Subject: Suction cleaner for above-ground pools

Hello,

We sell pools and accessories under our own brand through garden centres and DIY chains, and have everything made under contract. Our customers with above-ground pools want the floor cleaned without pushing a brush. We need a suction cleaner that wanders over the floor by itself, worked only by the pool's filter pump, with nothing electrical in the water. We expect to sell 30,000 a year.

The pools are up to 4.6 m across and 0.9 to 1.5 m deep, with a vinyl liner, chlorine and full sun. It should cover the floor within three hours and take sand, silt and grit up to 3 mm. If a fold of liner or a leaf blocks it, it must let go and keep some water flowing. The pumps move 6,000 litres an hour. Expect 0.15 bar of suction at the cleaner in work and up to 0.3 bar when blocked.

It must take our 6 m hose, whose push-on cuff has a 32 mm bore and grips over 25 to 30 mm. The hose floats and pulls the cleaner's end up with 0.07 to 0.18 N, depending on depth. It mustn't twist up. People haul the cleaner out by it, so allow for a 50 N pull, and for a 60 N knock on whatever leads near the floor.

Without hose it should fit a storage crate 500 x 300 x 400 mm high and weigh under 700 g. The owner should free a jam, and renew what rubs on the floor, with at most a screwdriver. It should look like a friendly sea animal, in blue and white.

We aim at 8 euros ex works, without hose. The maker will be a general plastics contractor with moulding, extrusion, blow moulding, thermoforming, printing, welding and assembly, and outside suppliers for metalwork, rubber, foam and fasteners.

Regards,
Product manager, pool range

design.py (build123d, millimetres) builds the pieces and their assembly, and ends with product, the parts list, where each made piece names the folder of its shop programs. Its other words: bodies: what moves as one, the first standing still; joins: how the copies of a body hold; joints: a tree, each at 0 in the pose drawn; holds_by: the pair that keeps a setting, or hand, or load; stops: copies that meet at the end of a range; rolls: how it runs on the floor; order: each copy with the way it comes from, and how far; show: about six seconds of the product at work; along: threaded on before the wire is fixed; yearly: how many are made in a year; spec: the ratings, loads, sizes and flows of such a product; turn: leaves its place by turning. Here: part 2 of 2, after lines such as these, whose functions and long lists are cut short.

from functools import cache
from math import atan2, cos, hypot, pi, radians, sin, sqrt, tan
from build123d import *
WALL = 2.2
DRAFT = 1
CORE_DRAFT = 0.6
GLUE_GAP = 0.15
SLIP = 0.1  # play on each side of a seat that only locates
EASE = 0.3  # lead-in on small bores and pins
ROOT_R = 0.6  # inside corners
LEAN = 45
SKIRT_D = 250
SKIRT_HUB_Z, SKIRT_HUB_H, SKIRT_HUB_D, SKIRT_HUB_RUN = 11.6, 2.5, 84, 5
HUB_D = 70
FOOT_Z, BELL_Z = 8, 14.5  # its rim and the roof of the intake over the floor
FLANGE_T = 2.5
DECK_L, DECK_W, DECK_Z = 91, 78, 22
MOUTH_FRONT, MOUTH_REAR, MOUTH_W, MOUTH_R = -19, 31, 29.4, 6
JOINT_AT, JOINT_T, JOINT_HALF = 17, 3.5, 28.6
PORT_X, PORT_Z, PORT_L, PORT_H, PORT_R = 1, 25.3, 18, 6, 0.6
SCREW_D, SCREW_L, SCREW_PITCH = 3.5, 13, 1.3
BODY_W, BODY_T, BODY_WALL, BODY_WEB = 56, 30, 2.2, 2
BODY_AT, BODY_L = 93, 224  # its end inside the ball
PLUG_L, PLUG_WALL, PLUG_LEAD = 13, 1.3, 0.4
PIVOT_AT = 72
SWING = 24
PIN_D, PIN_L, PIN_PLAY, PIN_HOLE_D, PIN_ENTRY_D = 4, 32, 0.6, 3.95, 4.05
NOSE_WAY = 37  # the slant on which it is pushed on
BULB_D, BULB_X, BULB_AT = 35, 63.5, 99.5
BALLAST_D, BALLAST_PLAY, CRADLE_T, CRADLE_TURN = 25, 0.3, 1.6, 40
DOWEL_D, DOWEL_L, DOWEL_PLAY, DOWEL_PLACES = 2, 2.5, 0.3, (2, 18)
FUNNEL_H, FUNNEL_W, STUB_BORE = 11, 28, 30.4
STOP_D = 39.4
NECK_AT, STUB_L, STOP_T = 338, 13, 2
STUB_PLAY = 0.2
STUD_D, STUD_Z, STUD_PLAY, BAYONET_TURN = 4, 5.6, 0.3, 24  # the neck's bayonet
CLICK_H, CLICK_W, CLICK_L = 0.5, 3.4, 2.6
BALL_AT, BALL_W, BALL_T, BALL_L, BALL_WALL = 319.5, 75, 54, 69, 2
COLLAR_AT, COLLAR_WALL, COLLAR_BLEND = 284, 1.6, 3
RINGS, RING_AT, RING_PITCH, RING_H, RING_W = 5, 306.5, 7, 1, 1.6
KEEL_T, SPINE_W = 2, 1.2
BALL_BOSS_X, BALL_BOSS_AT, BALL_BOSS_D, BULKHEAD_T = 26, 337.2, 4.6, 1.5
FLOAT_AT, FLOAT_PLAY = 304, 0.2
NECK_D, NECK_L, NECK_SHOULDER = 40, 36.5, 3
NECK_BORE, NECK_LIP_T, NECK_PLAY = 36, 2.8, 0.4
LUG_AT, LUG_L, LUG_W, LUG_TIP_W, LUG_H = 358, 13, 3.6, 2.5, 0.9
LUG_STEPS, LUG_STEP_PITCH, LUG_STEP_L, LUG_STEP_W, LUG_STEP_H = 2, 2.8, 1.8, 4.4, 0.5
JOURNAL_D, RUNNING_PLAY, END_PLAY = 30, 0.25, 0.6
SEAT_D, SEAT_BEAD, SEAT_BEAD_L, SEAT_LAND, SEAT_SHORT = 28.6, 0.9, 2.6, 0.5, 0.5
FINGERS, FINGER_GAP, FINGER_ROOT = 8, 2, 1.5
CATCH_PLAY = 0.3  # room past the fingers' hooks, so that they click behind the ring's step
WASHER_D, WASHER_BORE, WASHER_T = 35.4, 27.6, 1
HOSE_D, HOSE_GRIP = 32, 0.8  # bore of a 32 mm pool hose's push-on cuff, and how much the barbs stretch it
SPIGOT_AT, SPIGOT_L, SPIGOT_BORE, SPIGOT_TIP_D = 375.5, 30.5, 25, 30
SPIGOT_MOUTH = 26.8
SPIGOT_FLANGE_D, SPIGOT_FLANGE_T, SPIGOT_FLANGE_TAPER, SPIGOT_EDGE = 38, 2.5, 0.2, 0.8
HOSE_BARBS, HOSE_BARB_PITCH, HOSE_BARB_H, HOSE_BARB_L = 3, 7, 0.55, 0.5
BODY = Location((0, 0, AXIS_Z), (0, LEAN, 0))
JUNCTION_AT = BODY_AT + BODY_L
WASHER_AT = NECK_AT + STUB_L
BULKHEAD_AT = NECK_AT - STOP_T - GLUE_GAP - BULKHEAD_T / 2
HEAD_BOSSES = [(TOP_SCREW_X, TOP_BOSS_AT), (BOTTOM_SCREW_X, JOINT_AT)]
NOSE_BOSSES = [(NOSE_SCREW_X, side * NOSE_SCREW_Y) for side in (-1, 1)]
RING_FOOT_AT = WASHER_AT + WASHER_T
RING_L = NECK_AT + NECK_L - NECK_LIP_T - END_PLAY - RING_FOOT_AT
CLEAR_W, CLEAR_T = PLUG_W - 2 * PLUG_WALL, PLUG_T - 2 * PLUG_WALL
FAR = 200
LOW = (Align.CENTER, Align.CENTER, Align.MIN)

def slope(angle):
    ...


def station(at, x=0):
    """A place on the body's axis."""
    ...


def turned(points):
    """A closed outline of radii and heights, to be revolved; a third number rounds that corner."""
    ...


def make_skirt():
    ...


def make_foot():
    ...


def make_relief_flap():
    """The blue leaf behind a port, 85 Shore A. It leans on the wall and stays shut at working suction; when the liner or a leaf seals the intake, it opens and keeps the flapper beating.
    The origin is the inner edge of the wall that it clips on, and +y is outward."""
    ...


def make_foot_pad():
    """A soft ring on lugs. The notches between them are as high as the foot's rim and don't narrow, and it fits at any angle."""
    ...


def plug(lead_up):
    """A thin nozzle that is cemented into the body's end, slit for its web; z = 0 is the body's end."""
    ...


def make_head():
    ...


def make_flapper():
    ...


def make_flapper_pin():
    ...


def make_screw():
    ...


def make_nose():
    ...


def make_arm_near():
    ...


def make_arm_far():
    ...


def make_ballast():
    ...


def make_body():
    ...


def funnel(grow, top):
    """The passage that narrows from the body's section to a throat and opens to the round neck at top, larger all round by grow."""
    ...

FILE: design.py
@cache
def junction_bore():
    top = NECK_AT - JUNCTION_AT - STOP_T / 2
    passage = funnel(0, top)
    with BuildPart() as part:
        with BuildSketch(Plane.XY.offset(-PLUG_L)):
            SlotOverall(CLEAR_W, CLEAR_T)
        extrude(amount=PLUG_L, taper=CORE_DRAFT)
        add(passage)
        with Locations((0, 0, top)):
            Cone(STUB_BORE / 2 - SLIP, STUB_BORE / 2 + SLIP, STUB_L + STOP_T / 2, align=LOW)
    return part.part


def neck_bore(z):
    """The radius of the neck's drafted bore at a height over its foot."""
    return NECK_BORE / 2 + (STUB_L - z) * slope(CORE_DRAFT)


@cache
def make_junction():
    """Merges the two passages. Its stub carries the neck on two studs, and the thrust washer on its end."""
    top, stop = NECK_AT - JUNCTION_AT, STOP_D / 2
    root, tip = (neck_bore(z) - STUB_PLAY for z in (0, STUB_L))
    nozzle, shell, bore = plug(-1), funnel(WALL, top - STOP_T / 2), junction_bore()
    with BuildPart() as clicks:
        # two low ridges drop into the neck's notches at the end of its turn
        with BuildSketch(Plane.XY.offset(top - 1)):
            with BuildLine():
                half, flank = CLICK_W / 2, root - 2 * SLIP
                ThreePointArc((-half, flank), (0, root + CLICK_H), (half, flank))
                Line((half, flank), (half, -flank))
                ThreePointArc((half, -flank), (0, -root - CLICK_H), (-half, -flank))
                Line((-half, -flank), (-half, flank))
            make_face()
        extrude(amount=CLICK_L + 1)
        revolve(turned([(0, top - 1), (stop, top - 1), (stop, top + CLICK_L / 4), (root - EASE, top + CLICK_L), (0, top + CLICK_L)]), mode=Mode.INTERSECT)
    with BuildPart() as studs:
        with Locations((0, 0, top + STUD_Z)):
            Cylinder(STUD_D / 2, STOP_D, rotation=(0, 90, 0))
        chamfer(studs.edges().filter_by(GeomType.CIRCLE), EASE)
    with BuildPart() as part:
        with BuildSketch():
            SlotOverall(BODY_W - 2 * SLIP, BODY_T - 2 * SLIP)
        extrude(amount=STOP_T)
        extrude(part.faces().sort_by(Axis.Z)[-1], STOP_T / 2, taper=75)
        add([nozzle, shell])
        revolve(turned([
            (0, top - STOP_T), (STUB_BORE / 2, top - STOP_T), (stop, top - STOP_T + 2 * SLIP), (stop, top - SLIP / 2), (root, top),
            (tip, top + STUB_L - EASE), (tip - EASE, top + STUB_L), (0, top + STUB_L),
        ]))
        add([clicks.part, studs.part])
        add(bore, mode=Mode.SUBTRACT)
    return part.part


@cache
def ovoid(grow):
    """The ball's flattened form, larger all round by grow."""
    with BuildPart() as part:
        Sphere(1, rotation=(0, 0, 90))
        scale(by=(BALL_W / 2 + grow, BALL_T / 2 + grow, BALL_L / 2 + grow))
    return part.part


@cache
def ball_openings(grow=0):
    """The ways of the body and the neck into the ball."""
    with BuildPart() as part:
        with BuildSketch(Plane.XY.offset(-BALL_L)):
            SlotOverall(BODY_W + 2 * (GLUE_GAP + grow), BODY_T + 2 * (GLUE_GAP + grow))
        extrude(amount=BALL_L - 10)
        Cylinder(NECK_D / 2 + NECK_PLAY + grow, BALL_L, align=LOW)
    return part.part


@cache
def make_ball_half():
    """Two of these, turned to face each other, close round the junction and its float."""
    first, last = RING_AT - BALL_AT, RING_AT - BALL_AT + (RINGS - 1) * RING_PITCH
    skin, crest, room, openings = ovoid(0), ovoid(RING_H), ovoid(-BALL_WALL), ball_openings()
    dowel, socket = (Location((side * BALL_BOSS_X, 0, BALL_BOSS_AT - BALL_AT), (90, 0, 0)) for side in (1, -1))
    with BuildPart() as ribs:
        with BuildSketch(Plane.XZ):
            with Locations(*[(0, first + k * RING_PITCH) for k in range(RINGS)]):
                Rectangle(BALL_W + 10, RING_W)
        extrude(amount=BALL_T / 2 + 2, taper=CORE_DRAFT)
        with Locations((0, 0, (first + last) / 2)):
            Box(SPINE_W, BALL_T + 4, last - first)
        Box(FAR, KEEL_T, FAR)
        add(crest, mode=Mode.INTERSECT)
    with BuildPart() as bosses:
        # a bulkhead between the float and the junction's stop, with a dowel and a socket
        with BuildSketch(Plane.XZ.offset(BALL_T / 2)):
            with Locations((0, BULKHEAD_AT - BALL_AT)):
                Rectangle(BALL_W, BULKHEAD_T)
        extrude(amount=BALL_T / 2, dir=(0, 1, 0), taper=CORE_DRAFT)
        with Locations(dowel, socket):
            Cone(BALL_BOSS_D / 2, BALL_BOSS_D / 2 + BALL_T / 2 * slope(DRAFT), BALL_T / 2, align=LOW)
        Cylinder(STUB_BORE / 2 + WALL + EASE, BALL_L, mode=Mode.SUBTRACT)
        add(ovoid(-BALL_WALL / 2), mode=Mode.INTERSECT)
    with BuildPart() as part:
        add(skin)
        with BuildSketch(Plane.XY.offset(COLLAR_AT - BALL_AT)):
            SlotOverall(BODY_W + 2 * (GLUE_GAP + COLLAR_WALL), BODY_T + 2 * (GLUE_GAP + COLLAR_WALL))
        extrude(amount=BALL_L / 3)
        fillet(part.edges(Select.NEW), COLLAR_BLEND)
        split(bisect_by=Plane.XZ)
        add(ribs)
        split(bisect_by=Plane.XY.offset(COLLAR_AT - BALL_AT))
        add(openings, mode=Mode.SUBTRACT)
        add(room, mode=Mode.SUBTRACT)
        split(bisect_by=Plane.XZ)
        add(bosses)
        with Locations(dowel):
            Cylinder(DOWEL_D / 2, 2 * DOWEL_L)
        with Locations(socket):
            Cylinder((DOWEL_D + DOWEL_PLAY) / 2, 2 * DOWEL_L + 1, mode=Mode.SUBTRACT)
    return part.part


@cache
def float_bore():
    """The body's end and the junction's waist with a little play, about the ball's centre."""
    end, top = JUNCTION_AT + WALL - BALL_AT, NECK_AT - STOP_T / 2 - BALL_AT
    with BuildPart() as part:
        with BuildSketch(Plane.XY.offset(-BALL_L / 2), Plane.XY.offset(end)):
            SlotOverall(BODY_W + 2 * FLOAT_PLAY, BODY_T + 2 * FLOAT_PLAY)
        with BuildSketch(Plane.XY.offset(JUNCTION_AT + FUNNEL_H - BALL_AT)):
            SlotOverall(FUNNEL_W + 2 * (WALL + 2 * FLOAT_PLAY), CLEAR_T + 2 * (WALL + FLOAT_PLAY))
        with BuildSketch(Plane.XY.offset(top)):
            SlotOverall(STUB_BORE + 2 * (WALL + FLOAT_PLAY), STUB_BORE + 2 * WALL)
        loft(ruled=True)
    return part.part


@cache
def make_float_half():
    """Closed-cell foam. With the floating hose it lifts the top of a cleaner that lies on its back; the ballast keeps an upright one flat on its skirt."""
    form, bore = ovoid(-BALL_WALL - FLOAT_PLAY), float_bore()
    with BuildPart() as part:
        with BuildSketch(Plane.XZ):
            with Locations((0, FLOAT_AT - BALL_AT)):
                Rectangle(BALL_W, BULKHEAD_AT - BULKHEAD_T / 2 - FLOAT_AT, align=(Align.CENTER, Align.MIN))
        extrude(amount=BALL_T / 2, taper=DRAFT)
        add(form, mode=Mode.INTERSECT)
        add(bore, mode=Mode.SUBTRACT)
    return part.part


@cache
def neck_slots():
    """Two L-shaped slots for the junction's studs and two notches for its ridges, all inside the ball. It locks clockwise."""
    way, turn = STUD_D + STUD_PLAY, radians(BAYONET_TURN)
    near, far = NECK_BORE / 2 * sin(turn) - way / 2 / cos(turn), STOP_D / 2 * sin(turn) + way / 2 / cos(turn)
    with BuildPart() as slot:
        with BuildSketch(Plane((NECK_BORE / 3, 0, 0), (0, -1, 0), (-1, 0, 0))) as outline:
            with BuildLine():
                low, high = STUD_Z - way / 2, STUD_Z + way / 2
                Polyline((0, low), (near, low), (near, 1), (near - 1, -1), (far + 1, -1), (far, 1), (far, high), (0, high))
                ThreePointArc((0, high), (-way / 2, STUD_Z), (0, low))
            make_face()
            fillet(outline.vertices().sort_by_distance((far, high))[0], STUD_D / 4)
            fillet(outline.vertices().sort_by_distance((near, low))[0], ROOT_R)
        extrude(amount=NECK_D / 4, dir=(1, 0, 0))
    with BuildPart() as part:
        Box(CLICK_W - 2 * EASE, NECK_D + 2, 2 * CLICK_L)
        with PolarLocations(0, 2):
            add(slot)
    return part.part


@cache
def make_neck():
    """A twist by its two lugs takes it off with the spigot, so that the swivel can be rinsed and its washer and ring changed."""
    outside, lip = NECK_D / 2, JOURNAL_D / 2 + RUNNING_PLAY + SLIP
    under, lug, slots = NECK_L - NECK_LIP_T, LUG_AT - NECK_AT, neck_slots()
    with BuildPart() as part:
        with BuildSketch(Plane.XZ):
            with BuildLine():
                Polyline((-LUG_TIP_W / 2, lug + 1), (-LUG_W / 2, lug + LUG_L), (LUG_W / 2, lug + LUG_L), (LUG_TIP_W / 2, lug + 1))
                ThreePointArc((LUG_TIP_W / 2, lug + 1), (0, lug), (-LUG_TIP_W / 2, lug + 1))
            make_face()
        extrude(amount=outside + LUG_H, both=True)
        with Locations(*[(0, 0, lug + LUG_L - LUG_STEP_L - k * LUG_STEP_PITCH) for k in range(LUG_STEPS)]):
            Box(LUG_STEP_W, NECK_D + 2 * (LUG_H + LUG_STEP_H), LUG_STEP_L, align=LOW)
        revolve(turned([(0, 0), (outside, 0), (outside, NECK_L - NECK_SHOULDER), (outside - NECK_SHOULDER, NECK_L), (0, NECK_L)]))
        # the bore, with a lip that keeps the bearing ring in
        revolve(turned([
            (0, 0), (neck_bore(0) + PLUG_LEAD, 0), (neck_bore(PLUG_LEAD), PLUG_LEAD), (neck_bore(under), under, ROOT_R),
            (lip, under), (lip, NECK_L - EASE), (lip + EASE, NECK_L), (0, NECK_L),
        ]), mode=Mode.SUBTRACT)
        add(slots, mode=Mode.SUBTRACT)
    return part.part


SEAT_END = RING_FOOT_AT + SEAT_SHORT - SPIGOT_AT
SEAT_SHOULDER = RING_FOOT_AT + RING_L - SPIGOT_AT
SPIGOT_WAIST = SPIGOT_FLANGE_T / 2
CATCH_Z = SEAT_SHORT + SEAT_BEAD_L + CATCH_PLAY
RING_WAIST = 0.6 * RING_L


@cache
def spigot_slits():
    """They part the spigot's seat into fingers."""
    length = SEAT_SHOULDER - FINGER_ROOT - SEAT_END
    with BuildPart() as part:
        with BuildSketch(Plane.XY.offset(SEAT_END)):
            with PolarLocations(0, FINGERS // 2, 0, 180):
                Rectangle(JOURNAL_D + 4, FINGER_GAP)
        extrude(amount=length, taper=DRAFT)
    return part.part


@cache
def make_hose_spigot():
    """z = 0 is the underside of its flange."""
    crests, journal, seat, bore = (HOSE_D + HOSE_GRIP) / 2, JOURNAL_D / 2, SEAT_D / 2, SPIGOT_BORE / 2
    barbs = [point for k in range(1, HOSE_BARBS + 1) for z in [SPIGOT_FLANGE_T + k * HOSE_BARB_PITCH] for point in ((crests - HOSE_BARB_H, z - HOSE_BARB_L), (crests, z))]
    bead, catch, slits = seat + SEAT_BEAD, SEAT_END + SEAT_BEAD_L, spigot_slits()
    waist, mouth = bore - (SPIGOT_WAIST - SEAT_END) * slope(CORE_DRAFT), SPIGOT_MOUTH / 2
    with BuildPart() as part:
        with BuildSketch(Plane.XZ) as outline:
            with BuildLine():
                Polyline(
                    # fingers with hooks for the bearing ring, and the journal
                    (bore, SEAT_END), (seat - SLIP, SEAT_END), (bead, catch - SEAT_LAND), (bead, catch),
                    (seat, catch), (seat, SEAT_SHOULDER), (journal, SEAT_SHOULDER), (journal, -SPIGOT_FLANGE_TAPER),
                    # flange and barbs
                    (SPIGOT_FLANGE_D / 2, 0), (SPIGOT_FLANGE_D / 2, SPIGOT_FLANGE_T), (HOSE_D / 2, SPIGOT_FLANGE_T + SPIGOT_FLANGE_TAPER), *barbs,
                    (SPIGOT_TIP_D / 2, SPIGOT_L), (mouth, SPIGOT_L), (mouth - EASE, SPIGOT_WAIST + 2 * WALL), (waist, SPIGOT_WAIST), close=True,
                )
            make_face()
            fillet(outline.vertices().group_by(Axis.X)[-1], SPIGOT_EDGE)
            fillet(outline.vertices().group_by(Axis.Y)[-1].sort_by(Axis.X)[-1], SPIGOT_EDGE)
        revolve()
        add(slits, mode=Mode.SUBTRACT)
    return part.part


@cache
def make_bearing_ring():
    """Snaps over the spigot's hooks, runs in the neck and takes the thrust both ways."""
    inner, relief, outer = SEAT_D / 2 + SLIP, SEAT_D / 2 + SEAT_BEAD + SLIP, NECK_BORE / 2 - RUNNING_PLAY
    taper = RING_L * slope(CORE_DRAFT)
    with BuildPart() as part:
        revolve(turned([
            (relief + SLIP / 2, 0), (outer, 0), (outer - taper, RING_L - EASE), (outer - taper - EASE, RING_L),
            (inner + EASE, RING_L), (inner + SLIP, RING_L - EASE), (inner, RING_WAIST), (inner + (RING_WAIST - CATCH_Z) * slope(CORE_DRAFT), CATCH_Z), (relief, CATCH_Z),
        ]))
    return part.part


def make_thrust_washer():
    """Suction presses the bearing ring onto it, which seals the swivel."""
    with BuildPart() as part:
        with BuildSketch():
            Circle(WASHER_D / 2)
            Circle(WASHER_BORE / 2, mode=Mode.SUBTRACT)
        extrude(amount=WASHER_T)
    return part.part


if __name__ == "__main__":
    screw, flap, ball_half, float_half = make_screw(), make_relief_flap(), make_ball_half(), make_float_half()
    bulb = station(BULB_AT, BULB_X)
    assembly = Compound(children=[
        Location() * make_skirt(),  # Skirt-1
        Location() * make_foot(),  # Foot-1
        Location() * make_foot_pad(),  # Foot pad-1
        *[Location((PORT_X, side * MOUTH_W / 2, BELL_Z), (0, 0, 90 - 90 * side)) * flap for side in (-1, 1)],  # Relief flap
        BODY * make_head(),  # Head-1
        station(PIVOT_AT) * Rotation(0, -SWING / 2, 0) * make_flapper(),  # Flapper-1
        station(PIVOT_AT) * Location((0, PIN_L / 2, 0), (90, 0, 0)) * make_flapper_pin(),  # Flapper pin-1
        *[station(at - JOINT_T, x) * Rotation(180, 0, 0) * screw for x, at in HEAD_BOSSES],  # Head screw
        Location() * make_nose(),  # Nose-1
        *[Location((x, y, DECK_Z - FLANGE_T), (180, 0, 0)) * screw for x, y in NOSE_BOSSES],  # Nose screw
        bulb * make_arm_near(),  # Weight arm near half-1
        bulb * make_arm_far(),  # Weight arm far half-1
        bulb * make_ballast(),  # Ballast-1
        station(BODY_AT) * make_body(),  # Body-1
        station(JUNCTION_AT) * make_junction(),  # Junction-1
        *[station(BALL_AT) * Rotation(0, 0, turn) * float_half for turn in (0, 180)],  # Float half
        *[station(BALL_AT) * Rotation(0, 0, turn) * ball_half for turn in (0, 180)],  # Ball half
        station(NECK_AT) * make_neck(),  # Neck-1
        station(WASHER_AT) * make_thrust_washer(),  # Thrust washer-1
        station(RING_FOOT_AT) * make_bearing_ring(),  # Bearing ring-1
        station(SPIGOT_AT) * make_hose_spigot(),  # Hose spigot-1
    ])

BLUE, WHITE = "#0b3f94 plastic", "#f4f4f2 plastic"
UP_BODY = [sin(radians(LEAN)), 0, cos(radians(LEAN))]
DOWN_BODY = [-v for v in UP_BODY]
ARM = ["Weight arm near half-1", "Weight arm far half-1"]
BEATS = 36
SCREW = {
    "bought": f"DIN 968 ST{SCREW_D}x{SCREW_L} pan head tapping screw with collar", "material": "stainless steel 316",
    "threads": [{"male": True, "d": SCREW_D, "pitch": -SCREW_PITCH, "from": [0, 0, 0], "to": [0, 0, -SCREW_L]}],
}

product = {
    "name": "Suction pool cleaner",
    "yearly": 30000,
    "pieces": {
        "Skirt": {"folder": "skirt", "material": "TPU", "finish": BLUE},
        "Foot": {"folder": "foot", "material": "ASA", "finish": WHITE},
        "Foot pad": {"folder": "foot_pad", "material": "TPU", "finish": WHITE},
        "Relief flap": {"folder": "relief_flap", "material": "TPU", "finish": BLUE},
        "Head": {"folder": "head", "material": "ASA", "finish": BLUE},
        "Flapper": {"folder": "flapper", "material": "HDPE", "finish": "black plastic"},
        "Flapper pin": {"bought": f"ISO2338 {PIN_D}x{PIN_L}", "material": "stainless steel 316"},
        "Head screw": SCREW,
        "Nose": {"folder": "nose", "material": "ASA", "finish": WHITE},
        "Nose screw": SCREW,
        "Weight arm near half": {"folder": "arm_near", "material": "ASA", "finish": WHITE},
        "Weight arm far half": {"folder": "arm_far", "material": "ASA", "finish": WHITE},
        "Ballast": {"bought": f"BALL {BALLAST_D}", "material": "stainless steel 316"},
        "Body": {"folder": "body", "material": "ASA", "finish": WHITE},
        "Junction": {"folder": "junction", "material": "ASA", "finish": WHITE},
        "Float half": {"folder": "float_half", "material": "foam", "finish": "white foam"},
        "Ball half": {"folder": "ball_half", "material": "ASA", "finish": BLUE},
        "Neck": {"folder": "neck", "material": "ASA", "finish": WHITE},
        "Thrust washer": {"folder": "thrust_washer", "material": "PP", "finish": WHITE},
        "Bearing ring": {"folder": "bearing_ring", "material": "HDPE", "finish": WHITE},
        "Hose spigot": {"folder": "hose_spigot", "material": "ASA", "finish": WHITE},
    },
    "bodies": {
        "skirt": ["Skirt-1"],
        "cleaner": [
            "Foot-1", "Foot pad-1", "Relief flap-1", "Relief flap-2", "Head-1", "Flapper pin-1", "Head screw-1", "Head screw-2",
            "Nose-1", "Nose screw-1", "Nose screw-2", *ARM, "Ballast-1",
            "Body-1", "Junction-1", "Float half-1", "Float half-2", "Ball half-1", "Ball half-2", "Neck-1", "Thrust washer-1",
        ],
        "flapper": ["Flapper-1"],
        "swivel": ["Hose spigot-1", "Bearing ring-1"],
    },
    # glue is solvent cement; the welds are ultrasonic, and the ridges that melt away in them are left off
    "joins": [
        ["Foot pad-1", "Foot-1", "snap"],  # its soft rim is stretched over the foot's lip
        *[[f"Relief flap-{k}", "Foot-1", "snap"] for k in (1, 2)],
        ["Flapper pin-1", "Foot-1", "press"],
        ["Nose-1", "Foot-1", "snap"],
        ["Body-1", "Head-1", "glue"],
        ["Junction-1", "Body-1", "glue"],
        ["Ball half-1", "Ball half-2", "weld"],
        ["Ball half-1", "Body-1", "glue"],
        ["Ball half-2", "Body-1", "glue"],
        [*ARM, "weld"],
        *[[half, "Head-1", "glue"] for half in ARM],
        ["Bearing ring-1", "Hose spigot-1", "snap"],
        ["Neck-1", "Junction-1", "snap"],
    ],
    "joints": [
        {"name": "turn in the skirt", "type": "hinge", "on": "skirt", "moves": "cleaner", "at": [0, 0, SKIRT_HUB_Z + SKIRT_HUB_H / 2], "axis": [0, 0, 1]},
        {"name": "flapper", "type": "hinge", "on": "cleaner", "moves": "flapper", "at": station(PIVOT_AT).position, "axis": [0, 1, 0], "range": [0, SWING], "holds_by": "load"},
        {"name": "hose swivel", "type": "hinge", "on": "cleaner", "moves": "swivel", "at": station(SPIGOT_AT - NECK_LIP_T).position, "axis": UP_BODY},
    ],
    "stops": [{"joint": "flapper", "at": end, "between": ["Flapper-1", "Head-1"]} for end in (0, SWING)],
    "rolls": {"along": [1, 0, 0], "wheels": []},  # it doesn't roll: it slides on pad and skirt, about 4 mm at each stroke of the flapper
    "order": [
        {"put": ["Foot-1"]},
        {"put": ["Flapper-1"], "from": UP_BODY, "travel": 70},
        {"put": ["Flapper pin-1"], "from": [0, -1, 0], "travel": 40},
        {"put": ["Head-1"], "from": UP_BODY, "travel": 70},
        {"put": ["Head screw-1", "Head screw-2"], "from": DOWN_BODY, "travel": 50},
        {"put": ["Nose-1"], "from": [-cos(radians(NOSE_WAY)), 0, sin(radians(NOSE_WAY))], "travel": 80},
        {"put": ["Nose screw-1", "Nose screw-2"], "from": [0, 0, -1], "travel": 40},
        {"put": ["Relief flap-1", "Relief flap-2"], "from": [0, 0, -1], "travel": 30},
        {"put": ["Body-1"], "from": UP_BODY, "travel": 30},
        {"put": ["Junction-1"], "from": UP_BODY, "travel": 30},
        {"put": ["Float half-1"], "from": [0, -1, 0], "travel": 40},
        {"put": ["Float half-2"], "from": [0, 1, 0], "travel": 40},
        {"put": ["Ball half-1"], "from": [0, -1, 0], "travel": 40},
        {"put": ["Ball half-2"], "from": [0, 1, 0], "travel": 40},
        {"group": "weight", "steps": [
            {"put": ["Weight arm far half-1"]},
            {"put": ["Ballast-1"], "from": [0, -1, 0], "travel": 40},
            {"put": ["Weight arm near half-1"], "from": [0, -1, 0], "travel": 40},
        ]},
        {"put": ["@weight"], "from": UP_BODY, "travel": 60},
        # the swivel goes on when all cement has set
        {"put": ["Thrust washer-1"], "from": UP_BODY, "travel": 20},
        {"group": "swivel", "steps": [
            {"put": ["Neck-1"]},
            {"put": ["Hose spigot-1"], "from": UP_BODY, "travel": 40},
            {"put": ["Bearing ring-1"], "from": DOWN_BODY, "travel": 50},
        ]},
        {"put": ["@swivel"], "turn": {"at": station(NECK_AT).position, "axis": UP_BODY, "angle": BAYONET_TURN}, "from": UP_BODY, "travel": 40},
        {"put": ["Skirt-1"], "from": [0, 0, -1], "travel": 30},  # stretched over the foot's lip
        {"put": ["Foot pad-1"], "from": [0, 0, -1], "travel": 30},
    ],
    # Every stroke of the flapper is a step toward the hose, which leads the cleaner round in its skirt.
    "show": [
        {"move": {"flapper": SWING * (k % 2), "roll": 8 * k, "turn in the skirt": round(50 * sin(2 * pi * k / BEATS)), "hose swivel": 10 * k}, "seconds": 0.17, "steady": True}
        for k in range(1, BEATS + 1)
    ],
    "spec": {
        "size": [None, SKIRT_D, None],
        "use": "outdoor, wet",
        "depth_m": 1.5,  # the deep end of an above-ground pool
        "grams": 570,
        "loads": [
            {"on": ARM[0], "newtons": 60, "at": station(BULB_AT, BULB_X).position + Vector(0, -2, BULB_D / 2)},  # a knock on the weight
            {"on": "Hose spigot-1", "newtons": 50, "way": UP_BODY},  # hauled out by its hose, full of water
        ],
        # 6,000 litres an hour through a 6 m hose, which isn't drawn; the bar are suction, not pressure
        "flows": [
            {"of": "water", "bar": 0.3, "in": at, "out": station(SPIGOT_AT + SPIGOT_L - 3).position, "bore": bore}
            for at, bore in (([0, 0, FOOT_Z + 2], 14), ([HUB_D / 2, 0, FOOT_Z / 2], FOOT_Z - 0.5))
        ],
    },
}
